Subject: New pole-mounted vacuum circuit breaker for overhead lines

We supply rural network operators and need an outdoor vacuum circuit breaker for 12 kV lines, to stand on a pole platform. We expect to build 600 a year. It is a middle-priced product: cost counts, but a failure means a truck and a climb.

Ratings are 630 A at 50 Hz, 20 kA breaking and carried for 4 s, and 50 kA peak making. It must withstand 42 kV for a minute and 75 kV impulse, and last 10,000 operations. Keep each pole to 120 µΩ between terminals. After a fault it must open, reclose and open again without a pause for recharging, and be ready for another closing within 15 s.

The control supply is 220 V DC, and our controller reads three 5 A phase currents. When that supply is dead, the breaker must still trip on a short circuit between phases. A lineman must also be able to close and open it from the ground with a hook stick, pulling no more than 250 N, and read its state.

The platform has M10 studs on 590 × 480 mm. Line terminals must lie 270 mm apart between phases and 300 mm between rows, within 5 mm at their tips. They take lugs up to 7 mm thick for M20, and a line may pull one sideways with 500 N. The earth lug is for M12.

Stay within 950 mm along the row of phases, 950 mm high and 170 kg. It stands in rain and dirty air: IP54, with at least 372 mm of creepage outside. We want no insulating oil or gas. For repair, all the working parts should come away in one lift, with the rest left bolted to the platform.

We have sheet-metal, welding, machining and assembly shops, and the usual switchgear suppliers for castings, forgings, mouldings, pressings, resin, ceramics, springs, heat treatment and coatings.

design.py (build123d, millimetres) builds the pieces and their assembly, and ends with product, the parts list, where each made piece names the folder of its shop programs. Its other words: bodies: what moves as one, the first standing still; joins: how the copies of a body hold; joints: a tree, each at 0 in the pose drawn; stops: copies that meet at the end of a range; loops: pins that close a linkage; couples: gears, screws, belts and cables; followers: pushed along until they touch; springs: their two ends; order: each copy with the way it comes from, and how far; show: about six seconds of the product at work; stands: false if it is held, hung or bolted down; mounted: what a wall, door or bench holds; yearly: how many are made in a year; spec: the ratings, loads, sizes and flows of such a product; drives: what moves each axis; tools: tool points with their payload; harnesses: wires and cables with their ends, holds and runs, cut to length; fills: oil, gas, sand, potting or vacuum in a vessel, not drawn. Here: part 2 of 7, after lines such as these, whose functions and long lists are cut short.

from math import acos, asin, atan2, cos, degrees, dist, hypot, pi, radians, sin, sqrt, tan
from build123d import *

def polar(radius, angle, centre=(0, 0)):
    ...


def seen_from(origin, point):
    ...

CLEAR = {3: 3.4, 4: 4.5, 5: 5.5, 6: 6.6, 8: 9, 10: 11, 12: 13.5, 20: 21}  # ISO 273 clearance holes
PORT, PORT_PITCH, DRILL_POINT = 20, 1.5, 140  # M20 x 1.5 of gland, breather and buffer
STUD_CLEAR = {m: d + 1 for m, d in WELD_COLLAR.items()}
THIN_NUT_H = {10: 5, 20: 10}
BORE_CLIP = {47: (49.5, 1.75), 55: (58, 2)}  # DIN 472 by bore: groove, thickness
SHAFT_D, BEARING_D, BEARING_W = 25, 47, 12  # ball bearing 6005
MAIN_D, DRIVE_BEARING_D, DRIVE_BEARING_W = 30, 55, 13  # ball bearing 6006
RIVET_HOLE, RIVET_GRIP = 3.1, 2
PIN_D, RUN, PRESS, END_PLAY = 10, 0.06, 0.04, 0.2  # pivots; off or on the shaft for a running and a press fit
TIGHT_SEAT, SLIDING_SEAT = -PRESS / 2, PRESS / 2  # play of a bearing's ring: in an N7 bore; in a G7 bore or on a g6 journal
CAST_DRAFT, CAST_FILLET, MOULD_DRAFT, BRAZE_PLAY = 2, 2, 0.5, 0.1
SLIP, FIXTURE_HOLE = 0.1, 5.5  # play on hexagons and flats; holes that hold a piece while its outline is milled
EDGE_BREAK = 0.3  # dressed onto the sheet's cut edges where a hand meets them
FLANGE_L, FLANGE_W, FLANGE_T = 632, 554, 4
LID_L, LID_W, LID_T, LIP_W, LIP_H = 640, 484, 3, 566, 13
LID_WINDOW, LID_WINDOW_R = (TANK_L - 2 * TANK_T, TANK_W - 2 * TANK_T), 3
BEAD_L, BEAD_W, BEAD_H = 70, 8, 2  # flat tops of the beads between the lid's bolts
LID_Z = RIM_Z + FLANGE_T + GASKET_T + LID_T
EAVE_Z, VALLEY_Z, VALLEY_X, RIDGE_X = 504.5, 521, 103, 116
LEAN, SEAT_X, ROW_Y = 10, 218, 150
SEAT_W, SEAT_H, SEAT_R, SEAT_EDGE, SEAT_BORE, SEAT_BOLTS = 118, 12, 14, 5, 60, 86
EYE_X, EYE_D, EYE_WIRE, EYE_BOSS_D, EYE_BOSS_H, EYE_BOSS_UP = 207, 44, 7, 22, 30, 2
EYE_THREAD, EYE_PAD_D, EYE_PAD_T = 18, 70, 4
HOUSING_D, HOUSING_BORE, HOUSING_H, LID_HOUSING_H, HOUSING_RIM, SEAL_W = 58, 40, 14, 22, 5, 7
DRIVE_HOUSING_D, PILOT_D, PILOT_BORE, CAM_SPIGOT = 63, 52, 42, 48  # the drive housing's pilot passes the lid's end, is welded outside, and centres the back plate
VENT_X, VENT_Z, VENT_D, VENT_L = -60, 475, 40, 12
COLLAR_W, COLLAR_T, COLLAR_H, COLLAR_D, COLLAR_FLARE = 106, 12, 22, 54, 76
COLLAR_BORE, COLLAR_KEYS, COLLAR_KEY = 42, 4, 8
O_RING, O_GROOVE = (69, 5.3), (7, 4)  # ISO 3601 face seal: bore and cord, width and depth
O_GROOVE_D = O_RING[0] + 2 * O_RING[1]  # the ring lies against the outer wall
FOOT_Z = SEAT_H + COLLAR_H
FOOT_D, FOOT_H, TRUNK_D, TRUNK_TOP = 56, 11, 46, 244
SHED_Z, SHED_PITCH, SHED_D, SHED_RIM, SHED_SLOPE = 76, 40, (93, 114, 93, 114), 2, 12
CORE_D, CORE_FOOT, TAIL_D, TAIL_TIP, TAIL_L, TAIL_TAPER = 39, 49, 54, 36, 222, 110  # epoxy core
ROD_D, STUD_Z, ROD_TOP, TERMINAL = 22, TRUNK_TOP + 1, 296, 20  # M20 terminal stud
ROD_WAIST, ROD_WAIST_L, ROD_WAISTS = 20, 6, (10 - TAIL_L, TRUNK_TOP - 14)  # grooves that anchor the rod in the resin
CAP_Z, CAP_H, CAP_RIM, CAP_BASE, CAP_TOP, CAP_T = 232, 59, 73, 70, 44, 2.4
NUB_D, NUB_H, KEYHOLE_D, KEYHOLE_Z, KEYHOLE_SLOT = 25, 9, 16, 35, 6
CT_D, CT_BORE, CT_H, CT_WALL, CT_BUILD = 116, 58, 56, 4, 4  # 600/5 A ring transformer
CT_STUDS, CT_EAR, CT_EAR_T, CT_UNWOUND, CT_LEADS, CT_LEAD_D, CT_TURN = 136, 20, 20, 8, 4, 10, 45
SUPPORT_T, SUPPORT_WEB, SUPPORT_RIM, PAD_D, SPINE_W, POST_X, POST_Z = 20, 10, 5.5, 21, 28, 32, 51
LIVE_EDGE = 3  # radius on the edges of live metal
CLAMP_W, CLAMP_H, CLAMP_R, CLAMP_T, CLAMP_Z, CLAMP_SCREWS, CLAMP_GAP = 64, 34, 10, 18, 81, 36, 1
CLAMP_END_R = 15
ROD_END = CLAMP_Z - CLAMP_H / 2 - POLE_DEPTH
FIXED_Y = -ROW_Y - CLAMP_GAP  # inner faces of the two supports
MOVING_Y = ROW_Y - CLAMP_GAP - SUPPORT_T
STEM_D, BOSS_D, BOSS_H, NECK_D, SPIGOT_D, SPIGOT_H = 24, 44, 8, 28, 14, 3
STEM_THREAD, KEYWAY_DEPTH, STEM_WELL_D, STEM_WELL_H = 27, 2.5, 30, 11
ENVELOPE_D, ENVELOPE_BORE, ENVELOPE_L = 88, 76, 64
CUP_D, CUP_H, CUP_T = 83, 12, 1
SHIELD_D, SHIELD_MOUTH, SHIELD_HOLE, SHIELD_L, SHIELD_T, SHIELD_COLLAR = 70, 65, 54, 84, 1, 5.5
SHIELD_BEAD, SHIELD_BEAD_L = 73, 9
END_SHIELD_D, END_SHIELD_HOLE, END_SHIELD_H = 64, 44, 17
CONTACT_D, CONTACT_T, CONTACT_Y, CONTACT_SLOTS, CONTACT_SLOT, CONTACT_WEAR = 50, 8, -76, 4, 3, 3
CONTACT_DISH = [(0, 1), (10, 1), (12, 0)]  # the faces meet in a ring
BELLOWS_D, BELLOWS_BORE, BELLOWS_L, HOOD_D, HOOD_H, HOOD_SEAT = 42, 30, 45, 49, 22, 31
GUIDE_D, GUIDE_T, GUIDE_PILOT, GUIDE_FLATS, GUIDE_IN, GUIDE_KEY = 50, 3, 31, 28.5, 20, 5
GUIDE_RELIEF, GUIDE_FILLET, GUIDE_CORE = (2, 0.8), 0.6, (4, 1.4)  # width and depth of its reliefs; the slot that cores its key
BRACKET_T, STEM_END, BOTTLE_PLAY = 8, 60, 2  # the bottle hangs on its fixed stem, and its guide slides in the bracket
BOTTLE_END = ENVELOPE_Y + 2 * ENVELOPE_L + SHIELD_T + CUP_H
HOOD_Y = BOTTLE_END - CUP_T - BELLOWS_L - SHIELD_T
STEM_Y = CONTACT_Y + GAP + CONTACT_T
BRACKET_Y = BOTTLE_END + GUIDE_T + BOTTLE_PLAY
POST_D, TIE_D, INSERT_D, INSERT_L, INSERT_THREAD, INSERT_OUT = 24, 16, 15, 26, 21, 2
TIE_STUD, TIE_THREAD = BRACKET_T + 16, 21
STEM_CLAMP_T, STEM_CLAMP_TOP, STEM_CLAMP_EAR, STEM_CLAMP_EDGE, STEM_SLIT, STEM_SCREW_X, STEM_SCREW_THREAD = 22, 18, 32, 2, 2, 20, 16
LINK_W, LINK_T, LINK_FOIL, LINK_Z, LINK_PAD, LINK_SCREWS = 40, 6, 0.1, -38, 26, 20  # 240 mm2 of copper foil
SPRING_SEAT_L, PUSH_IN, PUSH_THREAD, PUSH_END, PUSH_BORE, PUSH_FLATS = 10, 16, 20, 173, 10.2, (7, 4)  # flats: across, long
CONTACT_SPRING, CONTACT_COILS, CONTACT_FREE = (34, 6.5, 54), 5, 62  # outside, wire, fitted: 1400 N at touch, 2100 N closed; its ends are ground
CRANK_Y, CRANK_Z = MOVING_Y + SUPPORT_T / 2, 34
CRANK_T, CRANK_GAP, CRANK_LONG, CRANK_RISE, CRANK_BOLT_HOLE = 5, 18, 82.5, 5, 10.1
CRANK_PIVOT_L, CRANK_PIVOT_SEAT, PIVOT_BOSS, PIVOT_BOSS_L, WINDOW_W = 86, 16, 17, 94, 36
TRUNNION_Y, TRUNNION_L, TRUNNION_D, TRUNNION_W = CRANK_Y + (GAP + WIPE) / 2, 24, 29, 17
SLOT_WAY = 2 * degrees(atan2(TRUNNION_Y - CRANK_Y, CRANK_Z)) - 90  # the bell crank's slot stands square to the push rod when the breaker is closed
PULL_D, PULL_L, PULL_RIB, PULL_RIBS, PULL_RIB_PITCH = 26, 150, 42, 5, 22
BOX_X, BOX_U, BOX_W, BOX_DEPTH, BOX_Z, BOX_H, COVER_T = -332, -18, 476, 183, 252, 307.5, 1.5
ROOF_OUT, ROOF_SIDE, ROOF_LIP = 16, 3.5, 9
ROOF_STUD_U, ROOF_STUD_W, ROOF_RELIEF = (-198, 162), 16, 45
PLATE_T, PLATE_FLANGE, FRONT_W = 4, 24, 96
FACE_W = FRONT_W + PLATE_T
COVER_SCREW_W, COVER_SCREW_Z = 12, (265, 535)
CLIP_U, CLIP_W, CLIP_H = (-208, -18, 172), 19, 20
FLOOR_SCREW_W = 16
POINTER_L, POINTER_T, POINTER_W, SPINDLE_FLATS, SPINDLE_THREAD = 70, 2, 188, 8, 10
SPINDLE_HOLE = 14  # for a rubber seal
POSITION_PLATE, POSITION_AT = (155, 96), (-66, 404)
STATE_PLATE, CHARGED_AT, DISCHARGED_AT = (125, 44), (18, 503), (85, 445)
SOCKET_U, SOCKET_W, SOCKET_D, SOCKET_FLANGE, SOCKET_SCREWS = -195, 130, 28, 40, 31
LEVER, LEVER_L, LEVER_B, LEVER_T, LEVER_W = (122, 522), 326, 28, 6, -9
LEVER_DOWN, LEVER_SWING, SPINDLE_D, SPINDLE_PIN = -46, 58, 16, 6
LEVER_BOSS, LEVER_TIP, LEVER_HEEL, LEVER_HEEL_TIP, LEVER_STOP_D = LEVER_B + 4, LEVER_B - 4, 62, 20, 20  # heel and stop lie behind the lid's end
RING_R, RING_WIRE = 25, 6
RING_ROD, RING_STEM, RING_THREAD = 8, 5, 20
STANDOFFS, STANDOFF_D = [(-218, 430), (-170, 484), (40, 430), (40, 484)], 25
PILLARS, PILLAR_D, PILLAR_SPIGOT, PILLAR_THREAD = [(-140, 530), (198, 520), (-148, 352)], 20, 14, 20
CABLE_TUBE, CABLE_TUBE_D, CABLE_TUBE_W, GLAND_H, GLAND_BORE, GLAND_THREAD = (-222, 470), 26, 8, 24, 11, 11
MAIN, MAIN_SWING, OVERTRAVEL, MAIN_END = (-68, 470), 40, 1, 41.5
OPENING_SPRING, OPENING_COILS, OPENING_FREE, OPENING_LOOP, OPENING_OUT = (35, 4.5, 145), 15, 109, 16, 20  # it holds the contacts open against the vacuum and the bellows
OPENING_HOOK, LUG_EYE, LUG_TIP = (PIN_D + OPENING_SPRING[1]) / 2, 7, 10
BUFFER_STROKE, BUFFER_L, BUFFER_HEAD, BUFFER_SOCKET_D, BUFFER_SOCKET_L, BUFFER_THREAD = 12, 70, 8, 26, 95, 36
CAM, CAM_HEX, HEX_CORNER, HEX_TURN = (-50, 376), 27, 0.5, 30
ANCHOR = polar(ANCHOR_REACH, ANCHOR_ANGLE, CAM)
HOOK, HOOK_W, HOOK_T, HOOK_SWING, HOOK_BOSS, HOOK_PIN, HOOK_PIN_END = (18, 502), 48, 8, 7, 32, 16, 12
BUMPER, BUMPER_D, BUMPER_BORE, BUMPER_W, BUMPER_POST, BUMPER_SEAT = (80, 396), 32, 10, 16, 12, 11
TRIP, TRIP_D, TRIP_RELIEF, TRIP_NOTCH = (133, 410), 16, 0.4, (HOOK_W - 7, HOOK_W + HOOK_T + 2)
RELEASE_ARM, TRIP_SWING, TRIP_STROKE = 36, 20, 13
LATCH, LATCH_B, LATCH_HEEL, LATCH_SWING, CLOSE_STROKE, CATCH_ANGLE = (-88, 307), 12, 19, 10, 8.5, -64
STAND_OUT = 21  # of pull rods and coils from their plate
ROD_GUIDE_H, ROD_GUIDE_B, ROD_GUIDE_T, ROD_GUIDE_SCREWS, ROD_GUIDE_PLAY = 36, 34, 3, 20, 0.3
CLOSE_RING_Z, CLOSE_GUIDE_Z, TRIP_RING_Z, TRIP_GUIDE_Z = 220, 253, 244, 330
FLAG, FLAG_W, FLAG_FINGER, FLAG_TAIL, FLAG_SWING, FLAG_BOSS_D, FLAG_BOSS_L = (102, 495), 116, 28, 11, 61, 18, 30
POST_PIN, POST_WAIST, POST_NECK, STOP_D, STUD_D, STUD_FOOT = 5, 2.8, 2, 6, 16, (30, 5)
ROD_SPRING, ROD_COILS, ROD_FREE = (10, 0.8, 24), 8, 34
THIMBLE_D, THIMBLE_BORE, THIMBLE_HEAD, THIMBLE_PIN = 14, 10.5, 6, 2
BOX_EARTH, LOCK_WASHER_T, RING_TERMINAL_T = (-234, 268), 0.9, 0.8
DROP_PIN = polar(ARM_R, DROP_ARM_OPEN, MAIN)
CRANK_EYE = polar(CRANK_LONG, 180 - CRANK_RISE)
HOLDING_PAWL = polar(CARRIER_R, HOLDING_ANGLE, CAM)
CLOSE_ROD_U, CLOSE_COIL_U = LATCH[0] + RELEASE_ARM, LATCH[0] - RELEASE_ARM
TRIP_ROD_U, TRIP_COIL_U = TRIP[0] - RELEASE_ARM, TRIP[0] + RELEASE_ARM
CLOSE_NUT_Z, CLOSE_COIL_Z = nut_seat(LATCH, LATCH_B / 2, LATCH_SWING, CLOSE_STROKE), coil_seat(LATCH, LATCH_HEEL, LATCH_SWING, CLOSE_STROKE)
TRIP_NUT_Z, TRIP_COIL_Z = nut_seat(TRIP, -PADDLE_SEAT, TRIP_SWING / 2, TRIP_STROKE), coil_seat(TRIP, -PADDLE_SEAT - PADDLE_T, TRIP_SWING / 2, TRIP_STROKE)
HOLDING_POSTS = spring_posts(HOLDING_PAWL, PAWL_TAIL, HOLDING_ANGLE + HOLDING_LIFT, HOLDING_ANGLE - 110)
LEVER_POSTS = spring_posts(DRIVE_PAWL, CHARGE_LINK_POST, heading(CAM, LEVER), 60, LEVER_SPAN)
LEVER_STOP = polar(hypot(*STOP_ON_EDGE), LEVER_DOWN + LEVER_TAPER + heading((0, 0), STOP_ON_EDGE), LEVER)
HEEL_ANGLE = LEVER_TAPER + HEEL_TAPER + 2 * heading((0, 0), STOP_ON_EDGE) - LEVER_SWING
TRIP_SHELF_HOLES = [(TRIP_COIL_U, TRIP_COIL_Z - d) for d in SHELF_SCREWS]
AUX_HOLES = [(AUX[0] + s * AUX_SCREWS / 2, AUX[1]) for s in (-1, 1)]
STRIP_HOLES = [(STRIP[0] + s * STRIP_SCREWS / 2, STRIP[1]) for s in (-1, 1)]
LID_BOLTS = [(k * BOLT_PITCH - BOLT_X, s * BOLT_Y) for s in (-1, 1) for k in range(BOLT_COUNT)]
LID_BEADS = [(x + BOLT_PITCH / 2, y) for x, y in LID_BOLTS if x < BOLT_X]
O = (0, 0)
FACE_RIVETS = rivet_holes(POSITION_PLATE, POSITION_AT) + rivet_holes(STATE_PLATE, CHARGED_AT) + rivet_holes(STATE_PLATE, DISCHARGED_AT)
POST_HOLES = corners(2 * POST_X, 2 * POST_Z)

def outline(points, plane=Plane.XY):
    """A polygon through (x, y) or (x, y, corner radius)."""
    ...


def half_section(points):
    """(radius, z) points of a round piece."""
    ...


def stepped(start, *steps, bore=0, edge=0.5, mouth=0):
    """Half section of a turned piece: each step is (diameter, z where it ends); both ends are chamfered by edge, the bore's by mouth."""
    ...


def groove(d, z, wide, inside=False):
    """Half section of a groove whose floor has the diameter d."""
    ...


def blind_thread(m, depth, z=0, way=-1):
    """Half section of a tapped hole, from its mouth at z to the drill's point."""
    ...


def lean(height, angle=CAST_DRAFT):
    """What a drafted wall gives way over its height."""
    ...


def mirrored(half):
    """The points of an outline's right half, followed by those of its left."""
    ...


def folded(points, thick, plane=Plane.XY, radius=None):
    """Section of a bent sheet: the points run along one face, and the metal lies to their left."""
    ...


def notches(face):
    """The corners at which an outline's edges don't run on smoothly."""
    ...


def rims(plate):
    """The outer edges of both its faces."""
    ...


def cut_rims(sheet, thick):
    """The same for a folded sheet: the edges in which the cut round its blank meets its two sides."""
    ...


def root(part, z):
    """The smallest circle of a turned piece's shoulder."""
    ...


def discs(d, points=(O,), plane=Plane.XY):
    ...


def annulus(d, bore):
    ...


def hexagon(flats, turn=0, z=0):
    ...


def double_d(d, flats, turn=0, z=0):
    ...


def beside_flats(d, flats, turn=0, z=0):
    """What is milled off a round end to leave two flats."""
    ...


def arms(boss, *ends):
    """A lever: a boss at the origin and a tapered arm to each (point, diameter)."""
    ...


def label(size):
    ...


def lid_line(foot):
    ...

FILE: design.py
def lid_side(edge, vent):
    line = lid_line(LID_Z)
    bends = [(x, z, LID_T if abs(x) == VALLEY_X else 2 * LID_T) for x, z in line[1:-1]]
    with BuildPart() as side:
        extrude(outline([line[0], *bends, line[-1]]), LID_T)
        if edge:
            chamfer(side.edges().group_by(Axis.Z)[-1].sort_by(Axis.Y)[1:], edge)  # its foot lies in a seam
        if vent:
            with Locations((VENT_X, VENT_Z - LID_Z)):
                Hole(10)
    return side.part


def make_lid_front(edge=EDGE_BREAK):
    return lid_side(edge, vent=False)


def make_lid_back(edge=EDGE_BREAK):
    return lid_side(edge, vent=True)


def flange_beads(z):
    """Embosses with walls at 45 degrees, as they stand on the face at this height."""
    with BuildPart() as beads:
        with BuildSketch(Plane.XY.offset(z)), Locations(*LID_BEADS):
            SlotOverall(BEAD_L + 2 * BEAD_H, BEAD_W + 2 * BEAD_H)
        extrude(amount=BEAD_H, taper=45)
    return beads.part


def make_lid_flange():
    """Its two lips shed the rain past the gasket, and beads stiffen it between the bolts; its upper side is at z = 0."""
    with BuildPart() as flange:
        extrude(folded(mirrored([(LIP_W / 2, -LIP_H), (LIP_W / 2, 0)]), LID_T, Plane.YZ), LID_L / 2 - LID_T, both=True)
        with BuildSketch():
            RectangleRounded(*LID_WINDOW, LID_WINDOW_R)
        extrude(amount=-LID_T, mode=Mode.SUBTRACT)
        with Locations(*LID_BOLTS):
            Hole(CLEAR[8] / 2)
        add(flange_beads(0))
        add(flange_beads(-LID_T), mode=Mode.SUBTRACT)
        chamfer(flange.edges().filter_by(Axis.X).group_by(Axis.Z)[0], EDGE_BREAK)
    return flange.part


def make_bushing_seat():
    """Welded tight round its rim and round its bore, so that no water passes by the bolts."""
    with BuildPart() as seat:
        with BuildSketch():
            RectangleRounded(SEAT_W, SEAT_W, SEAT_R)
        extrude(amount=SEAT_H)
        fillet(seat.edges().group_by(Axis.Z)[-1], SEAT_EDGE)
        Hole(SEAT_BORE / 2)
        with GridLocations(SEAT_BOLTS, SEAT_BOLTS, 2, 2):
            Hole(8 / 2)  # tapped M8
    return seat.part


def make_eye_boss():
    """Blind, so that the lid stays tight."""
    with BuildPart() as boss:
        revolve(stepped(-EYE_BOSS_H, (EYE_BOSS_D, 0)))
        revolve(blind_thread(10, EYE_THREAD), mode=Mode.SUBTRACT)
    return boss.part


def make_eye_pad():
    """Doubles the lid under a lifting eye"""
    return flat_ring(EYE_BOSS_D + 0.2, EYE_PAD_D, EYE_PAD_T)


def make_vent_boss():
    with BuildPart() as boss:
        revolve(stepped(0, (VENT_D, VENT_L), bore=PORT))  # tapped M20 x 1.5
    return boss.part


def make_standoff(stock=0):
    """The four are faced together in the welded lid, square to the bearings' line."""
    with BuildPart() as standoff:
        extrude(Plane.XY.offset(-stock) * annulus(STANDOFF_D, 10), stock - BOX_X - LID_L / 2)  # tapped M10
        for end, edge in ((0, 0.5 + stock), (-1, 0.5)):
            chamfer(standoff.faces().sort_by(Axis.Z)[end].outer_wire().edges(), edge)
    return standoff.part


def make_cable_tube():
    """Leads the transformers' wires from the lid into the box"""
    with BuildPart() as tube:
        revolve(stepped(BOX_X + LID_L / 2 - 2 * LID_T - CABLE_TUBE_W, (CABLE_TUBE_D, 0), bore=PORT - PORT_PITCH, mouth=0.7))
        Hole(PORT / 2, GLAND_THREAD)  # tapped M20 x 1.5 for the gland
    return tube.part


def bearing_seat(d, wide, height, top, relief, stock, fit=TIGHT_SEAT):
    """Corners of a seat for a bearing that ends at this height, from its mouth at top inward. Stock is what is bored out of a side after welding."""
    seat, floor = (d + fit) / 2, height - wide
    return [(seat + 0.5, top), (seat - stock, top - 1 - 2 * stock), (seat - stock, floor), (relief / 2 + 0.5, floor), (relief / 2, floor - 1)]


def bore_clip_groove(d, height):
    floor, thick = BORE_CLIP[d]
    return groove(floor, height, thick + 0.1, inside=True)


def bearing_housing(height, rim, stock, fit=TIGHT_SEAT):
    """For a 6005; a rim beyond the bearing has the groove for a circlip."""
    top, outer = height + rim, HOUSING_D / 2
    with BuildPart() as housing:
        revolve(half_section([(outer - 1, 0), (outer, 1), (outer, top - 1), (outer - 1, top), *bearing_seat(BEARING_D, BEARING_W, height, top, HOUSING_BORE, stock, fit), (HOUSING_BORE / 2, 0)]))
        if rim:
            revolve(bore_clip_groove(BEARING_D, height), mode=Mode.SUBTRACT)
    return housing.part


def make_lid_bearing_housing(stock=0):
    """Welded on a mandrel through the drive housing; both seats are then bored in line in the finished lid."""
    return bearing_housing(LID_HOUSING_H, HOUSING_RIM, stock)


def make_drive_bearing_housing(stock=0):
    """Its 6006 locates the main shaft. Its pilot holds the shaft seal, and centres the mechanism's frame on the shaft."""
    top, outer, pilot, end = LID_HOUSING_H + HOUSING_RIM, DRIVE_HOUSING_D / 2, (PILOT_D - RUN) / 2, BOX_X + LID_L / 2 - LID_T - PLATE_T
    with BuildPart() as housing:
        revolve(half_section([(pilot - 1, end), (pilot, end + 1), (pilot, 0), (outer - 1, 0), (outer, 1), (outer, top - 1), (outer - 1, top),
                              *bearing_seat(DRIVE_BEARING_D, DRIVE_BEARING_W, LID_HOUSING_H, top, PILOT_BORE, stock), (PILOT_BORE / 2, end + 1), (PILOT_BORE / 2 + 0.5, end)]))
        revolve(bore_clip_groove(DRIVE_BEARING_D, LID_HOUSING_H), mode=Mode.SUBTRACT)
    return housing.part


def make_bearing_housing(stock=0):
    """Welded in the front plate, and then bored from the plate's reamed holes."""
    return bearing_housing(HOUSING_H, 0, stock)


def make_cam_bearing_housing(stock=0):
    """Its blind spigot sits in the back plate; after welding it is bored from the plate's reamed holes. The bearing comes on its shaft, and slides in."""
    with BuildPart() as housing:
        add(bearing_housing(HOUSING_H, 0, stock, SLIDING_SEAT))
        extrude(discs(CAM_SPIGOT), -PLATE_T)
        chamfer(housing.edges().group_by(Axis.Z)[0], 0.5)
    return housing.part


def make_spring_lug():
    eye = round(LID_W / 2 - LID_T + DROP_PIN[0] + OPENING_HOOK - OPENING_SPRING[2] - (LUG_EYE - OPENING_SPRING[1]) / 2 + 0.2, 1)
    with BuildPart() as lug:
        extrude(outline([(0, -12), (eye + LUG_TIP, -8, 5), (eye + LUG_TIP, 8, 5), (0, 12)]), FLANGE_T / 2, both=True)
        with Locations((eye, 0)):
            Hole(LUG_EYE / 2)
    return lug.part


def make_buffer_socket():
    with BuildPart() as socket:
        revolve(stepped(0, (BUFFER_SOCKET_D, BUFFER_SOCKET_L), bore=PORT - PORT_PITCH))
        with Locations((0, 0, BUFFER_SOCKET_L)):
            Hole(PORT / 2, BUFFER_THREAD)  # tapped M20 x 1.5
    return socket.part


# ================================================================ bushings
def make_conductor_rod():
    with BuildPart() as rod:
        revolve(stepped(ROD_END, (ROD_D, STUD_Z), (TERMINAL, ROD_TOP), edge=2))
        for z in ROD_WAISTS:
            revolve(groove(ROD_WAIST, z, ROD_WAIST_L), mode=Mode.SUBTRACT)
    return rod.part


def flange_casting(stock=0):
    """Notches in the bore key the resin. Stock lies on the seal face."""
    with BuildPart() as casting:
        with BuildSketch(Plane.XY.offset(-stock)):
            RectangleRounded(COLLAR_W + 2 * lean(stock), COLLAR_W + 2 * lean(stock), (COLLAR_W - SEAT_BOLTS) / 2 + lean(stock))
        extrude(amount=COLLAR_T + stock, taper=CAST_DRAFT)
        fillet(casting.edges().group_by(Axis.Z)[-1], 1.5)
        revolve(half_section([(0, COLLAR_T), (COLLAR_FLARE / 2, COLLAR_T), (COLLAR_D / 2 + 1, COLLAR_T + 3, 4), (COLLAR_D / 2, COLLAR_H), (0, COLLAR_H)]))
        with BuildSketch(Plane.XY.offset(COLLAR_H)) as bore:
            Circle(COLLAR_BORE / 2)
            with PolarLocations(COLLAR_BORE / 2 - 2, COLLAR_KEYS, 45):
                Circle(COLLAR_KEY / 2)
            fillet(notches(bore.face()), CAST_FILLET)
        extrude(amount=-COLLAR_H - stock, taper=CAST_DRAFT, mode=Mode.SUBTRACT)
    return casting.part


def make_bushing_flange():
    """It is bolted down metal to metal, and its groove sets the O-ring's squeeze."""
    wide, deep = O_GROOVE
    with BuildPart() as flange:
        add(flange_casting())
        extrude(annulus(O_GROOVE_D, O_GROOVE_D - 2 * wide), deep, mode=Mode.SUBTRACT)
        with GridLocations(SEAT_BOLTS, SEAT_BOLTS, 2, 2):
            Hole(CLEAR[8] / 2)
    return flange.part


CORE_SHOULDER = [(CORE_FOOT / 2, FOOT_Z), (CORE_FOOT / 2, FOOT_Z + 6), (CORE_D / 2, FOOT_Z + 12), (CORE_D / 2, TRUNK_TOP)]


def make_bushing_core():
    """Cast round the rod and through the flange, which it grips from both sides"""
    inserts = make_conductor_rod(), Pos(0, 0, SEAT_H) * make_bushing_flange()
    with BuildPart() as core:
        revolve(half_section([(0, -TAIL_L), (TAIL_TIP / 2, -TAIL_L, 3), (TAIL_D / 2, TAIL_TAPER - TAIL_L), (TAIL_D / 2, SEAT_H), (CORE_FOOT / 2, SEAT_H), *CORE_SHOULDER[1:], (0, TRUNK_TOP)]))
        for insert in inserts:
            add(insert, mode=Mode.SUBTRACT)
    return core.part


def make_bushing_sheds():
    trunk = TRUNK_D / 2
    points = [(FOOT_D / 2, FOOT_Z), (FOOT_D / 2, FOOT_Z + FOOT_H, 3), (trunk, FOOT_Z + FOOT_H + 4, 4)]
    for k, d in enumerate(SHED_D):
        z = SHED_Z + k * SHED_PITCH
        points += [(trunk, z - 1, 2), (d / 2, z, 0.8), (d / 2, z + SHED_RIM, 0.8), (trunk, z + SHED_RIM + (d / 2 - trunk) * tan(radians(SHED_SLOPE)), 4)]
    with BuildPart() as sheds:
        revolve(half_section([*points, (trunk, TRUNK_TOP, 2), *CORE_SHOULDER[::-1]]))
    return sheds.part


CAP_GRIP = TERMINAL / 2 - 0.5  # the stud stretches the nub
CAP_ROOM = [(0, CAP_H + NUB_H - CAP_T), (CAP_GRIP - 0.2, CAP_H + NUB_H - CAP_T, CAP_T / 2), (CAP_GRIP, ROD_TOP - CAP_Z - 2), (CAP_GRIP + lean(5, MOULD_DRAFT), CAP_H - CAP_T, 1.5),
            (CAP_TOP / 2 - CAP_T + 0.5, CAP_H - CAP_T, CAP_T / 2), (CAP_BASE / 2 - CAP_T, CAP_T, 2), (CAP_RIM / 2 - CAP_T, 0)]


def keyhole():
    with BuildSketch(Plane.XZ) as sketch:
        Rectangle(KEYHOLE_SLOT, KEYHOLE_Z, align=(Align.CENTER, Align.MIN))
        with Locations((0, KEYHOLE_Z)):
            Circle(KEYHOLE_D / 2)
    return sketch.sketch


def make_terminal_cap():
    """Its nub is pushed onto the stud; the line leaves by the keyhole."""
    top = CAP_H + NUB_H
    outside = [(CAP_RIM / 2, 0), (CAP_RIM / 2, CAP_T, 0.8), (CAP_BASE / 2, CAP_T + 1, 1.5), (CAP_TOP / 2, CAP_H, 3), (NUB_D / 2, CAP_H, CAP_T / 2), (NUB_D / 2 - 0.2, top, 2), (0, top)]
    with BuildPart() as cap:
        revolve(half_section(outside + CAP_ROOM))
        extrude(keyhole(), CAP_RIM, mode=Mode.SUBTRACT)
    return cap.part


def ct_section(inset, radius):
    inner, outer = CT_BORE / 2 + inset, CT_D / 2 - inset
    points = [(inner, -inset), (outer, -inset), (outer, inset - CT_H), (inner, inset - CT_H)]
    return half_section([(*p, radius) for p in points] if radius else points)


CT_OUTLET = Plane((0, CT_D / 2, -CT_H / 2), x_dir=(-1, 0, 0), z_dir=(0, 1, 0))


def make_ct_core():
    with BuildPart() as core:
        revolve(ct_section(CT_WALL + CT_BUILD, 0))
    return core.part


def make_ct_winding():
    """Resin reaches the core between the first turn and the last."""
    with BuildPart() as winding:
        revolve(ct_section(CT_WALL, CT_BUILD))
        revolve(ct_section(CT_WALL + CT_BUILD, 0), mode=Mode.SUBTRACT)
        extrude(discs(CT_UNWOUND, [polar((CT_D + CT_BORE) / 4, 75)]), -CT_H / 2, mode=Mode.SUBTRACT)
    return winding.part


def make_ct_casting():
    inserts = make_ct_winding(), make_ct_core()
    with BuildPart() as casting:
        extrude(discs(CT_D), -CT_H)
        fillet(casting.edges().group_by(Axis.Z)[0], 5)
        with BuildSketch():
            SlotCenterToCenter(CT_STUDS, CT_EAR, rotation=-CT_TURN)
        extrude(amount=-CT_EAR_T)
        Hole(CT_BORE / 2)
        with PolarLocations(CT_STUDS / 2, 2, -CT_TURN):
            Hole(STUD_CLEAR[8] / 2)
        extrude(discs(CT_LEAD_D, plane=CT_OUTLET), -CT_WALL - 1, mode=Mode.SUBTRACT)
        for insert in inserts:
            add(insert, mode=Mode.SUBTRACT)
    return casting.part


# ================================================================ mechanism box
BOX_ORIGIN, BOX_TOP = (BOX_U, BOX_Z), BOX_Z + BOX_H
PIVOT_HOLES = [(SPINDLE_D + 4, [LEVER]), (PIN_D + 4, [TRIP]), (HOOK_PIN_END, [HOOK]), (PIN_D, [BUMPER])]  # in both frame plates
BACK_REAMED = [*PIVOT_HOLES, (PIN_D, [HOLDING_PAWL]), (POST_PIN, [HOLDING_POSTS[1], LEVER_POSTS[1]])]
BACK_TAPPED = [*AUX_HOLES, *STRIP_HOLES, BOX_EARTH]  # M4


def in_box(points):
    return [seen_from(BOX_ORIGIN, p) for p in points]


def side_screw_holes(d):
    return discs(d, [(z - BOX_Z, COVER_SCREW_W) for z in COVER_SCREW_Z], Plane.YZ)

def make_back_plate(stock=0):
    """The box's back and the mechanism's rear frame plate, folded at all four edges. Stock is bored out of the pilot's hole after welding."""
    half, bend = BOX_W / 2 - COVER_T, 2 * PLATE_T
    holes = [(CLEAR[10], STANDOFFS), (PILLAR_SPIGOT + 0.2, [*PILLARS, ANCHOR, LEVER_STOP]), (PILOT_D - 2 * stock, [MAIN]), (CAM_SPIGOT + 0.2, [CAM]),
             (CABLE_TUBE_D + 1, [CABLE_TUBE]), (CLEAR[4], TRIP_SHELF_HOLES), *BACK_REAMED, (4, BACK_TAPPED)]
    with BuildPart() as plate:
        extrude(folded([(-half, PLATE_FLANGE), (-half, 0), (half, 0), (half, PLATE_FLANGE)], PLATE_T, Plane.XZ), -BOX_H)
        with Locations(O, (0, BOX_H)):
            Box(2 * (half - bend - 1), 2 * (bend + 2), 2 * PLATE_T, mode=Mode.SUBTRACT)
        extrude(folded([(0, PLATE_FLANGE), O, (BOX_H, 0), (BOX_H, PLATE_FLANGE)], PLATE_T, Plane.YZ), half - bend - 3, both=True)
        for d, points in holes:
            extrude(discs(d, in_box(points)), PLATE_T, mode=Mode.SUBTRACT)
        extrude(side_screw_holes(4), BOX_W, both=True, mode=Mode.SUBTRACT)  # tapped M4
        extrude(discs(4, [(u - BOX_U, FLOOR_SCREW_W) for u in CLIP_U], Plane.XZ), -PLATE_T, mode=Mode.SUBTRACT)  # tapped M4
        extrude(discs(STUD_CLEAR[6], [(u - BOX_U, ROOF_STUD_W) for u in ROOF_STUD_U], Plane.XZ.offset(-BOX_H)), PLATE_T, mode=Mode.SUBTRACT)
    return plate.part


def make_box_cover(edge=EDGE_BREAK):
    half = BOX_W / 2
    with BuildPart() as cover:
        extrude(folded([(half, 0), (half, BOX_DEPTH), (-half, BOX_DEPTH), (-half, 0)], COVER_T, Plane.XZ), -BOX_H)
        with Locations(*in_box([MAIN, FLAG])):
            Hole(SPINDLE_HOLE / 2)
        with Locations(*in_box(FACE_RIVETS)):
            Hole(RIVET_HOLE / 2)
        extrude(side_screw_holes(CLEAR[4]), BOX_W, both=True, mode=Mode.SUBTRACT)
        if edge:
            chamfer(cut_rims(cover.part, COVER_T), edge)
    return cover.part


def make_box_roof(edge=EDGE_BREAK):
    """Drip lips all round, cut back where the charging lever swings; the top is at y = 0."""
    half, back, front, corner = BOX_W / 2 + ROOF_SIDE, -ROOF_SIDE, BOX_DEPTH + ROOF_OUT, 2 * COVER_T + 0.5
    with BuildPart() as roof:
        extrude(folded(mirrored([(half, -ROOF_LIP), (half, 0)]), COVER_T, Plane.XY.offset(back + corner)), front - back - 2 * corner)
        extrude(folded([(-ROOF_LIP, back), (0, back), (0, front), (-ROOF_LIP, front)], COVER_T, Plane.YZ), half - corner, both=True)
        with Locations((half, 0, back)):
            Box(2 * ROOF_RELIEF, 2 * ROOF_LIP, 2 * corner, mode=Mode.SUBTRACT)
        if edge:
            chamfer(cut_rims(roof.part, COVER_T), edge)
    return roof.part


def make_box_floor(edge=EDGE_BREAK):
    """Three tabs clasp the cover's face; its upper side is at y = 0."""
    front = BOX_DEPTH + 2 * COVER_T
    with BuildPart() as floor:
        with BuildSketch(Plane.XZ):
            Rectangle(BOX_W, BOX_DEPTH - 1, align=(Align.CENTER, Align.MIN))
            with Locations((CLOSE_ROD_U - BOX_U, FACE_W + STAND_OUT), (TRIP_ROD_U - BOX_U, FRONT_W - STAND_OUT)):
                SlotCenterToCenter(2 * RING_R, RING_WIRE + 3, mode=Mode.SUBTRACT)
            with Locations(*[(u - BOX_U, FLOOR_SCREW_W) for u in CLIP_U]):
                Circle(CLEAR[4] / 2, mode=Mode.SUBTRACT)
            with Locations((SOCKET_U - BOX_U, SOCKET_W)):
                Circle(SOCKET_D / 2 + 0.25, mode=Mode.SUBTRACT)
                with GridLocations(SOCKET_SCREWS, SOCKET_SCREWS, 2, 2):
                    Circle(CLEAR[3] / 2, mode=Mode.SUBTRACT)
        extrude(amount=COVER_T)
        for u in CLIP_U:
            extrude(folded([(CLIP_H, front), (-COVER_T, front), (-COVER_T, BOX_DEPTH - 1)], COVER_T, Plane.YZ.offset(u - BOX_U)), CLIP_W / 2, both=True)
        if edge:
            chamfer(cut_rims(floor.part, COVER_T), edge)
    return floor.part


def make_position_plate():
    return label(POSITION_PLATE)


def make_state_plate():
    return label(STATE_PLATE)


def make_pointer():
    barb = POINTER_L - 14
    with BuildPart() as pointer:
        extrude(arms(20, ((barb, 0), 6)), POINTER_T)
        extrude(outline([(barb, -7, 1), (POINTER_L + 1, 0, 1), (barb, 7, 1)]), POINTER_T)
        extrude(double_d(PIN_D + 2 * SLIP, SPINDLE_FLATS + 2 * SLIP), POINTER_T, mode=Mode.SUBTRACT)
    return pointer.part


def make_charging_lever(edge=EDGE_BREAK):
    """One stop, between the lever and its heel, takes the hand's force before it reaches the spindle."""
    with BuildPart() as lever:
        with BuildSketch() as sketch:
            add(arms(LEVER_BOSS, ((LEVER_L, 0), LEVER_TIP), (polar(LEVER_HEEL, HEEL_ANGLE), LEVER_HEEL_TIP)))
            fillet(notches(sketch.face()), LEVER_STOP_D / 2)
        extrude(amount=LEVER_T)
        Hole(SPINDLE_D / 2)
        with Locations((LEVER_L, 0)):
            Hole(RING_WIRE / 2 + 1)
        if edge:
            chamfer(rims(lever.part), edge)
    return lever.part


def make_lever_stop():
    with BuildPart() as stop:
        revolve(stepped(-PLATE_T, (PILLAR_SPIGOT, 0), (LEVER_STOP_D, 1 - LEVER_W)))
    return stop.part


def make_lever_ring():
    """An eye for the hook stick. Its ends are butt-welded; on the lever, once it hangs in its hole."""
    with BuildPart() as ring:
        Torus(RING_R, RING_WIRE / 2)
    return ring.part


RING_CROWN = RING_R + RING_WIRE / 2
CLOSE_ROD, TRIP_ROD = ((guide + ROD_GUIDE_T + ROD_SPRING[2] - ring - RING_CROWN, round(nut) + 9 - ring - RING_CROWN)  # heights of its shoulder and its end
                       for ring, guide, nut in ((CLOSE_RING_Z, CLOSE_GUIDE_Z, CLOSE_NUT_Z), (TRIP_RING_Z, TRIP_GUIDE_Z, TRIP_NUT_Z)))


def ring_rod(shoulder, end):
    """Welded to a ring's crown; the thimble is pinned on its shoulder, and its stem ends in M5."""
    with BuildPart() as rod:
        revolve(stepped(0, (RING_ROD, shoulder), (RING_STEM, end)))
        extrude(cross_hole(THIMBLE_PIN, shoulder + THIMBLE_HEAD / 2, 0), RING_ROD, both=True, mode=Mode.SUBTRACT)
    return rod.part


def make_close_rod():
    return ring_rod(*CLOSE_ROD)


def make_trip_rod():
    return ring_rod(*TRIP_ROD)


def thimble(stroke):
    """It covers the rod's spring; after this stroke its skirt lands on the guide, which takes the rest of the pull."""
    with BuildPart() as cup:
        revolve(stepped(stroke - ROD_SPRING[2], (THIMBLE_D, THIMBLE_HEAD), bore=RING_STEM + SLIP, edge=0.3))
        extrude(discs(THIMBLE_BORE), -ROD_SPRING[2], mode=Mode.SUBTRACT)
        extrude(cross_hole(THIMBLE_PIN, THIMBLE_HEAD / 2, 0), THIMBLE_D, both=True, mode=Mode.SUBTRACT)
    return cup.part


def make_close_thimble():
    return thimble(CLOSE_STROKE)


def make_trip_thimble():
    return thimble(TRIP_STROKE)


# ================================================================ vacuum interrupter
def make_fixed_stem():
    end = CONTACT_Y - CONTACT_T - FIXED_Y
    with BuildPart() as stem:
        revolve(stepped(0, (BOSS_D, BOSS_H), (NECK_D, end), (SPIGOT_D - BRAZE_PLAY, end + SPIGOT_H - BRAZE_PLAY)))
        revolve(blind_thread(12, STEM_THREAD, way=1), mode=Mode.SUBTRACT)
    return stem.part


def stem_keyway():
    """The guide's key runs in it, so that nothing twists the bellows."""
    with BuildSketch(Plane.XZ.offset(-STEM_D / 2)) as sketch:
        SlotCenterPoint((0, (STEM_END + BOTTLE_END) / 2 - STEM_Y), (0, BOTTLE_END - STEM_Y - 3), GUIDE_KEY)
    return sketch.sketch


def make_moving_stem():
    end = STEM_END - STEM_Y
    with BuildPart() as stem:
        revolve(stepped(BRAZE_PLAY - SPIGOT_H, (SPIGOT_D - BRAZE_PLAY, 0), (HOOD_SEAT, HOOD_Y - STEM_Y), (STEM_D, end)))
        revolve(blind_thread(10, PUSH_THREAD, end), mode=Mode.SUBTRACT)
        extrude(stem_keyway(), KEYWAY_DEPTH, mode=Mode.SUBTRACT)
    return stem.part


def contact_spiral(hand):
    """The middle line of one slot, from beyond the rim to the stem; hand is 1 or -1."""
    with BuildLine() as line:
        ThreePointArc(polar(CONTACT_D / 2 + CONTACT_SLOT, hand * 45), polar((CONTACT_D + NECK_D) / 4 + 2, hand * 26), polar(NECK_D / 2 + 2, 0))
    return line.edge()


def contact_disc():
    with BuildPart() as disc:
        revolve(half_section([*CONTACT_DISH, (CONTACT_D / 2, 0, 2), (CONTACT_D / 2, CONTACT_T, 1.5), (0, CONTACT_T)]))
    return disc.part


def spiral_contact(hand):
    """Face to face, the petals of a left-hand and a right-hand contact lie over each other: the current makes a loop, which drives the arc round the rim."""
    with BuildPart() as contact:
        add(contact_disc())
        with Locations((0, 0, CONTACT_T)):
            Hole(SPIGOT_D / 2, SPIGOT_H)
        with BuildSketch():
            for k in range(CONTACT_SLOTS):
                SlotArc(contact_spiral(hand), CONTACT_SLOT, rotation=360 * k / CONTACT_SLOTS)
        extrude(amount=CONTACT_T, mode=Mode.SUBTRACT)
    return contact.part


def make_contact():
    """On the moving stem."""
    return spiral_contact(1)


def make_fixed_contact():
    """The moving contact's mirror image."""
    return spiral_contact(-1)


# Outer faces of the drawn and spun shells, from the hole to the rim
CUP_LINE = [((NECK_D + BRAZE_PLAY) / 2, 0), (CUP_D / 2, 0), (CUP_D / 2, CUP_H)]
HOOD_LINE = [((STEM_D + BRAZE_PLAY) / 2, 0), (HOOD_D / 2, 0), (HOOD_D / 2, HOOD_H)]
END_SHIELD_LINE = [(END_SHIELD_HOLE / 2, 0), (END_SHIELD_D / 2, 0), (END_SHIELD_D / 2, END_SHIELD_H)]
BEAD_FOOT = (SHIELD_L - SHIELD_T) / 2 + SHIELD_COLLAR + 2 * BRAZE_PLAY
BEAD_LINE = [(d / 2, BEAD_FOOT + k * SHIELD_BEAD_L / 3) for k, d in enumerate((SHIELD_D, SHIELD_BEAD, SHIELD_BEAD, SHIELD_D))]
SHIELD_LINE = [(SHIELD_HOLE / 2, 0), (SHIELD_D / 2, 0), *BEAD_LINE, (SHIELD_D / 2, SHIELD_L - 8), (SHIELD_MOUTH / 2, SHIELD_L)]
RING_LINE = [((SHIELD_D + BRAZE_PLAY) / 2, SHIELD_COLLAR), ((SHIELD_D + BRAZE_PLAY) / 2, 0), (ENVELOPE_D / 2, 0)]
SHELL_R = 3


def shell(line, thick):
    with BuildPart() as part:
        revolve(folded(line, thick, Plane.XZ, SHELL_R))
    return part.part


def make_end_cup():
    """An edge seal: its thin wall stands on the middle of the ceramic's metallised face, and bends as the steel shrinks after brazing."""
    return shell(CUP_LINE, CUP_T)


def make_envelope():
    with BuildPart() as envelope:
        revolve(stepped(0, (ENVELOPE_D, ENVELOPE_L), bore=ENVELOPE_BORE))
    return envelope.part


def make_shield_ring():
    """Soft copper, which yields between the two ceramics as they cool; its collar holds the arc shield."""
    with BuildPart() as ring:
        revolve(folded(RING_LINE, SHIELD_T, Plane.XZ))
    return ring.part


def make_arc_shield():
    """Its bead hangs it on the ring's collar until the braze has set."""
    return shell(SHIELD_LINE, SHIELD_T)


def make_end_shield():
    """Takes the field off the joint of ceramic and cup. It is spot-welded into the cup on a centring plug before the bottle is stacked."""
    return shell(END_SHIELD_LINE, SHIELD_T)


def make_bellows_shield():
    return shell(HOOD_LINE, SHIELD_T)


def plain_tube(d, wall, length):
    with BuildPart() as tube:
        extrude(annulus(d, d - 2 * wall), length)
    return tube.part


def make_bellows():
    return plain_tube(BELLOWS_D, (BELLOWS_D - BELLOWS_BORE) / 2, BELLOWS_L)


def make_stem_guide():
    """Its key holds the stem, and its flats hold it in the bracket. Sleeve and pilot rise from round reliefs, so that the flange seats flat."""
    bore, neck, top = STEM_D / 2 + 0.1, NECK_D / 2, GUIDE_T + BOTTLE_PLAY + BRACKET_T
    sleeve, (wide, deep) = lean(GUIDE_IN, 1.5 * MOULD_DRAFT), GUIDE_RELIEF
    with BuildPart() as guide:
        revolve(half_section([O, (bore, 0), (bore + sleeve, -GUIDE_IN), (neck - sleeve, -GUIDE_IN), (neck, deep, GUIDE_FILLET), (neck + wide, deep, GUIDE_FILLET),
                              (neck + wide + deep, 0), (GUIDE_D / 2, 0), (GUIDE_D / 2, GUIDE_T, 1), (0, GUIDE_T)]))
        extrude(discs(GUIDE_PILOT + 2 * wide, plane=Plane.XY.offset(GUIDE_T)), -deep, mode=Mode.SUBTRACT)
        extrude(double_d(GUIDE_PILOT - 0.2, GUIDE_FLATS - 0.2, 90, GUIDE_T - deep), top - GUIDE_T + deep, taper=MOULD_DRAFT)
        fillet(guide.edges().filter_by_position(Axis.Z, GUIDE_T - deep - 0.01, GUIDE_T - deep + 0.01), GUIDE_FILLET)
        with BuildSketch():
            Circle(bore)
            with Locations((0, STEM_D / 2)):
                Rectangle(GUIDE_KEY - 0.2, 2 * KEYWAY_DEPTH - 1.5, mode=Mode.SUBTRACT)
        extrude(amount=top, taper=-MOULD_DRAFT, mode=Mode.SUBTRACT)
        with BuildSketch(Plane.XY.offset(top)), Locations((0, bore)):
            SlotOverall(*GUIDE_CORE)
        extrude(amount=GUIDE_T / 2 - top, taper=MOULD_DRAFT, mode=Mode.SUBTRACT)
    return guide.part


# ================================================================ pole
HEAD_TOP, HEAD_FOOT = CLAMP_Z + CLAMP_H / 2, CLAMP_Z - CLAMP_H / 2
BED_ENDS = (-CLAMP_H / 2, CLAMP_H / 2 + ROD_D)
LINK_HOLES = [(s * LINK_SCREWS / 2, LINK_Z) for s in (-1, 1)]


def on_head(tilt):
    """The middle of a support's head, with y along a rod that leans so far."""
    return Pos(0, CLAMP_Z) * Rot(0, 0, tilt)


def clamp_holes(tilt):
    return [polar(s * CLAMP_SCREWS / 2, tilt, (0, CLAMP_Z)) for s in (-1, 1)]


def support_outline(rim):
    """A waisted plate with two bars for the posts and a head for the rod, so much larger all round."""
    with BuildSketch() as sketch:
        add(outline(mirrored([(CLAMP_W / 2 + rim, -POST_Z), (CLAMP_W / 2 + rim, HEAD_TOP + rim, CLAMP_R + rim)])))
        with GridLocations(0, 2 * POST_Z, 1, 2):
            SlotCenterToCenter(2 * POST_X, PAD_D + 2 * rim)
        fillet(notches(sketch.face()), 18 - rim)
    return sketch.sketch


def support_casting(pads, middle, stock):
    """A web with rounded edges, and the same pads on both sides of the parting at z = middle. Stock lies on the pads."""
    with BuildPart() as casting:
        extrude(Plane.XY.offset(middle) * support_outline(SUPPORT_RIM), SUPPORT_WEB / 2, taper=CAST_DRAFT)
        fillet(casting.edges().group_by(Axis.Z)[-1], LIVE_EDGE)
        extrude(Plane.XY.offset(middle + SUPPORT_WEB / 2) * pads, (SUPPORT_T - SUPPORT_WEB) / 2 + stock, taper=CAST_DRAFT)
        floor = casting.faces().filter_by(Plane.XY).group_by(Axis.Z)[1][0]
        fillet([edge for wire in floor.inner_wires() for edge in wire.edges()], CAST_FILLET)
        mirror(about=Plane.XY.offset(middle))
    return casting.part


def rod_groove(z, start, end):
    """The rod's bed along y, with a round run-out before start."""
    with BuildPart() as bed:
        with BuildSketch(Plane.XY.offset(z)):
            SlotCenterPoint((0, (start + end) / 2), (0, start), ROD_D)
            split(bisect_by=Plane.YZ)
        revolve(axis=Axis((0, 0, z), (0, 1, 0)))
    return bed.part


def fixed_casting(stock=0):
    with BuildSketch() as pads:
        Circle(BOSS_D / 2 + 1)
        Rectangle(SPINE_W, CLAMP_Z, align=(Align.CENTER, Align.MIN))
        with Locations((0, CLAMP_Z)):
            RectangleRounded(CLAMP_W, CLAMP_H, CLAMP_R)
        fillet(notches(pads.face()), 6)
        with Locations(*POST_HOLES):
            Circle(PAD_D / 2)
    return support_casting(pads.sketch, -SUPPORT_T / 2, stock)


def fixed_support(tilt):
    """Clamped to the inlet rod; carries the four posts and the interrupter's fixed stem, whose bolt is sunk out of the field."""
    with BuildPart() as support:
        add(fixed_casting())
        add(on_head(tilt) * rod_groove(CLAMP_GAP, *BED_ENDS), mode=Mode.SUBTRACT)
        with Locations(Pos(0, 0, -SUPPORT_T) * Rot(180, 0, 0)):
            CounterBoreHole(CLEAR[12] / 2, STEM_WELL_D / 2, STEM_WELL_H)
        with Locations(*POST_HOLES):
            Hole(CLEAR[10] / 2)
        with Locations(*clamp_holes(tilt)):
            Hole(8 / 2)  # tapped M8
    return support.part


def make_fixed_support():
    return fixed_support(0)


def make_left_fixed_support():
    """The outer poles hang plumb from their leaning rods: the same castings have their beds milled at a slant."""
    return fixed_support(-LEAN)


def make_right_fixed_support():
    return fixed_support(LEAN)


def moving_casting(stock=0):
    end, radius = PIVOT_BOSS_L / 2, PIVOT_BOSS / 2
    with BuildPart() as casting:
        add(support_casting(support_outline(0), SUPPORT_T / 2, stock))
        boss = outline(mirrored([(end, CRANK_Z), (end - lean(radius, 5), CRANK_Z + radius, CAST_FILLET)]), Plane.XY.offset(SUPPORT_T / 2))
        revolve(boss, Axis((0, CRANK_Z, SUPPORT_T / 2), (1, 0, 0)))
    return casting.part


def crank_window():
    """Its floor and the lug's underside guide the trunnion as a crosshead, so that no side load reaches the push rod."""
    side, lug, top, slide = WINDOW_W / 2, TRUNNION_W / 2, CRANK_Z + 24, (TRUNNION_D + SLIP) / 2
    return outline(mirrored([(side, -slide, 4.5), (side, top, 4.5), (lug, top, 4.5), (lug, slide, 1.5)]))


def moving_support(tilt):
    """Clamped to the outlet rod; the bell cranks hang on both sides of the lug in its window."""
    with BuildPart() as support:
        add(moving_casting())
        extrude(crank_window(), SUPPORT_T, mode=Mode.SUBTRACT)
        add(on_head(tilt) * rod_groove(SUPPORT_T + CLAMP_GAP, *BED_ENDS), mode=Mode.SUBTRACT)
        extrude(discs(PIN_D, [(CRANK_Z, SUPPORT_T / 2)], Plane.YZ), CRANK_PIVOT_L, both=True, mode=Mode.SUBTRACT)
        with Locations(*POST_HOLES):
            Hole(CLEAR[10] / 2)
        with Locations(*clamp_holes(tilt), *LINK_HOLES):
            Hole(8 / 2)  # tapped M8
    return support.part


def make_moving_support():
    return moving_support(0)


def make_left_moving_support():
    return moving_support(-LEAN)


def make_right_moving_support():
    return moving_support(LEAN)


def clamp_casting():
    with BuildPart() as casting:
        with BuildSketch():
            RectangleRounded(CLAMP_W, CLAMP_H, CLAMP_END_R)
        extrude(amount=CLAMP_T, taper=CAST_DRAFT)
        fillet(casting.edges().group_by(Axis.Z)[-1], LIVE_EDGE)
    return casting.part


def make_rod_clamp():
    with BuildPart() as clamp:
        add(clamp_casting())
        add(rod_groove(-CLAMP_GAP, -CLAMP_H, CLAMP_H), mode=Mode.SUBTRACT)
        with GridLocations(CLAMP_SCREWS, 0, 2, 1):
            Hole(CLEAR[8] / 2)
    return clamp.part


def insert_section(z, way):
    """A blind insert with a waist, from its mouth at z."""
    rim, waist = INSERT_D / 2, INSERT_D / 2 - 1
    return half_section([(r, z + way * h) for r, h in [O, (rim, 0), (rim, 10), (waist, 10), (waist, 14), (rim, 14), (rim, INSERT_L - 2), (rim - 2, INSERT_L), (0, INSERT_L)]])


def make_insulating_post():
    length = BRACKET_Y - FIXED_Y
    with BuildPart() as post:
        revolve(stepped(INSERT_OUT, (POST_D, length - INSERT_OUT), edge=1))
        for z, way in ((0, 1), (length, -1)):
            revolve(insert_section(z, way), mode=Mode.SUBTRACT)
    return post.part


def bracket_outline():
    with BuildSketch() as sketch:
        RectangleRounded(2 * POST_X + POST_D + 4, 2 * POST_Z + POST_D + 4, POST_D / 2 + 2)
        add(double_d(GUIDE_PILOT, GUIDE_FLATS, 90), mode=Mode.SUBTRACT)
        with Locations(*POST_HOLES):
            Circle(CLEAR[10] / 2, mode=Mode.SUBTRACT)
    return sketch.sketch


def make_pole_bracket():
    with BuildPart() as bracket:
        extrude(bracket_outline(), BRACKET_T)
        fillet(rims(bracket.part), LIVE_EDGE)
    return bracket.part


def make_tie_pillar():
    length = MOVING_Y - BRACKET_Y - BRACKET_T
    with BuildPart() as pillar:
        extrude(hexagon(TIE_D), length)
        revolve(stepped(0, (TIE_D + 3, length), edge=1.6), mode=Mode.INTERSECT)
        revolve(stepped(-TIE_STUD, (10, 2), edge=1))  # M10
        revolve(blind_thread(10, TIE_THREAD, length), mode=Mode.SUBTRACT)
    return pillar.part


def stem_clamp_outline():
    half, top, foot = LINK_W / 2, STEM_CLAMP_TOP, LINK_Z - LINK_PAD / 2
    return outline([(-half, foot, 5), (half, foot, 5), (STEM_CLAMP_EAR, -top - 4, 10), (STEM_CLAMP_EAR, top, LIVE_EDGE), (-half, top, 14)])


def make_stem_clamp():
    screw = Plane((STEM_SCREW_X, 0, -STEM_CLAMP_T / 2), x_dir=(1, 0, 0), z_dir=(0, 1, 0))
    with BuildPart() as clamp:
        extrude(stem_clamp_outline(), -STEM_CLAMP_T)
        fillet(rims(clamp.part), STEM_CLAMP_EDGE)
        Hole(STEM_D / 2)
        Box(STEM_CLAMP_EAR, STEM_SLIT, STEM_CLAMP_T, align=(Align.MIN, Align.CENTER, Align.MAX), mode=Mode.SUBTRACT)
        extrude(discs(CLEAR[8], plane=screw), STEM_CLAMP_TOP, mode=Mode.SUBTRACT)
        revolve(screw * blind_thread(8, STEM_SCREW_THREAD, -STEM_SLIT / 2), Axis(screw.origin, screw.z_dir), mode=Mode.SUBTRACT)
        with Locations(*LINK_HOLES):
            Hole(8 / 2)  # tapped M8
    return clamp.part


def foil_stack():
    span, pad = MOVING_Y - STEM_END, LINK_PAD / 2
    with BuildPart() as stack:
        with BuildSketch(Plane.YZ):
            for wide, mode in ((span, Mode.ADD), (span - 2 * LINK_T, Mode.SUBTRACT)):
                SlotCenterPoint((0, span / 2), (pad, span / 2), wide, mode=mode)
            with Locations((pad, 0)):
                Rectangle(span, span, align=Align.MIN, mode=Mode.SUBTRACT)
        extrude(amount=LINK_W / 2, both=True)
    return stack.part


def make_flexible_link():
    """A stack of foils, press-welded solid at the two pads; in the bow they lie loose on each other"""
    with BuildPart() as link:
        add(foil_stack())
        with GridLocations(LINK_SCREWS, 0, 2, 1):
            Hole(CLEAR[8] / 2)
    return link.part


def make_push_rod():
    """M10 at both ends; a spanner holds it by the flats while the nuts are set."""
    end, (across_flats, long) = PUSH_END - STEM_END, PUSH_FLATS
    with BuildPart() as rod:
        revolve(stepped(-PUSH_IN, (10, end), edge=1))
        extrude(beside_flats(10, across_flats, 90, end), -long, mode=Mode.SUBTRACT)
    return rod.part


def spring_seat(length):
    outside, wire, _ = CONTACT_SPRING
    with BuildPart() as seat:
        revolve(stepped(-6, (outside - 2 * wire - 0.5, 0), (outside, 4), (TRUNNION_W - 0.4, length), bore=PUSH_BORE, mouth=0.5))
    return seat.part


def make_spring_seat():
    return spring_seat(SPRING_SEAT_L)


def make_spring_plate():
    """Lies on the push rod's lock nut."""
    return spring_seat(SPRING_SEAT_L - THIN_NUT_H[10])


def make_contact_spring():
    return plain_tube(*CONTACT_SPRING)


def make_trunnion(stock=0):
    reach = CRANK_GAP / 2 + CRANK_T + 0.5
    with BuildPart() as trunnion:
        revolve(stepped(-reach, (PIN_D - RUN + 2 * stock, reach), edge=0.5 + stock))
        revolve(stepped(-TRUNNION_W / 2, (TRUNNION_D, TRUNNION_W / 2)))
        fillet([root(trunnion.part, side * TRUNNION_W / 2) for side in (-1, 1)], 0.5)
        extrude(beside_flats(TRUNNION_D, TRUNNION_L), reach, both=True, mode=Mode.SUBTRACT)
        extrude(discs(PUSH_BORE, plane=Plane.YZ), TRUNNION_L, both=True, mode=Mode.SUBTRACT)
    return trunnion.part


def make_bell_crank():
    toe = (TRUNNION_Y - CRANK_Y, -CRANK_Z)
    with BuildPart() as crank:
        extrude(arms(28, (CRANK_EYE, 22), (toe, 22)), CRANK_T)
        Hole(PIN_D / 2)
        with Locations(CRANK_EYE):
            Hole(CRANK_BOLT_HOLE / 2)
        with BuildSketch():
            SlotCenterPoint(toe, polar(1, SLOT_WAY, toe), PIN_D)
        extrude(amount=CRANK_T, mode=Mode.SUBTRACT)
    return crank.part


def make_crank_pivot(stock=0):
    """Tight only at the end that goes in last. Here and below, stock is what the grinder takes off a side."""
    half = CRANK_PIVOT_L / 2
    with BuildPart() as pivot:
        revolve(stepped(-half, (PIN_D - RUN + 2 * stock, half - CRANK_PIVOT_SEAT), (PIN_D + PRESS + 2 * stock, half), edge=1 + stock))
        revolve(groove(PIN_D - 1, half - CRANK_PIVOT_SEAT - 2, 2), mode=Mode.SUBTRACT)
    return pivot.part


def make_pull_rod():
    points, top = [(0, INSERT_OUT), (PULL_D / 2, INSERT_OUT, 2)], PULL_L - INSERT_OUT
    for k in range(PULL_RIBS):
        z = PULL_L / 2 + (k - PULL_RIBS // 2) * PULL_RIB_PITCH
        points += [(PULL_D / 2, z - 3.5, 2), (PULL_RIB / 2, z - 2, 1.5), (PULL_RIB / 2, z + 2, 1.5), (PULL_D / 2, z + 3.5, 2)]
    with BuildPart() as rod:
        revolve(half_section([*points, (PULL_D / 2, top, 2), (0, top)]))
        for z, way in ((0, 1), (PULL_L, -1)):
            revolve(insert_section(z, way), mode=Mode.SUBTRACT)
    return rod.part
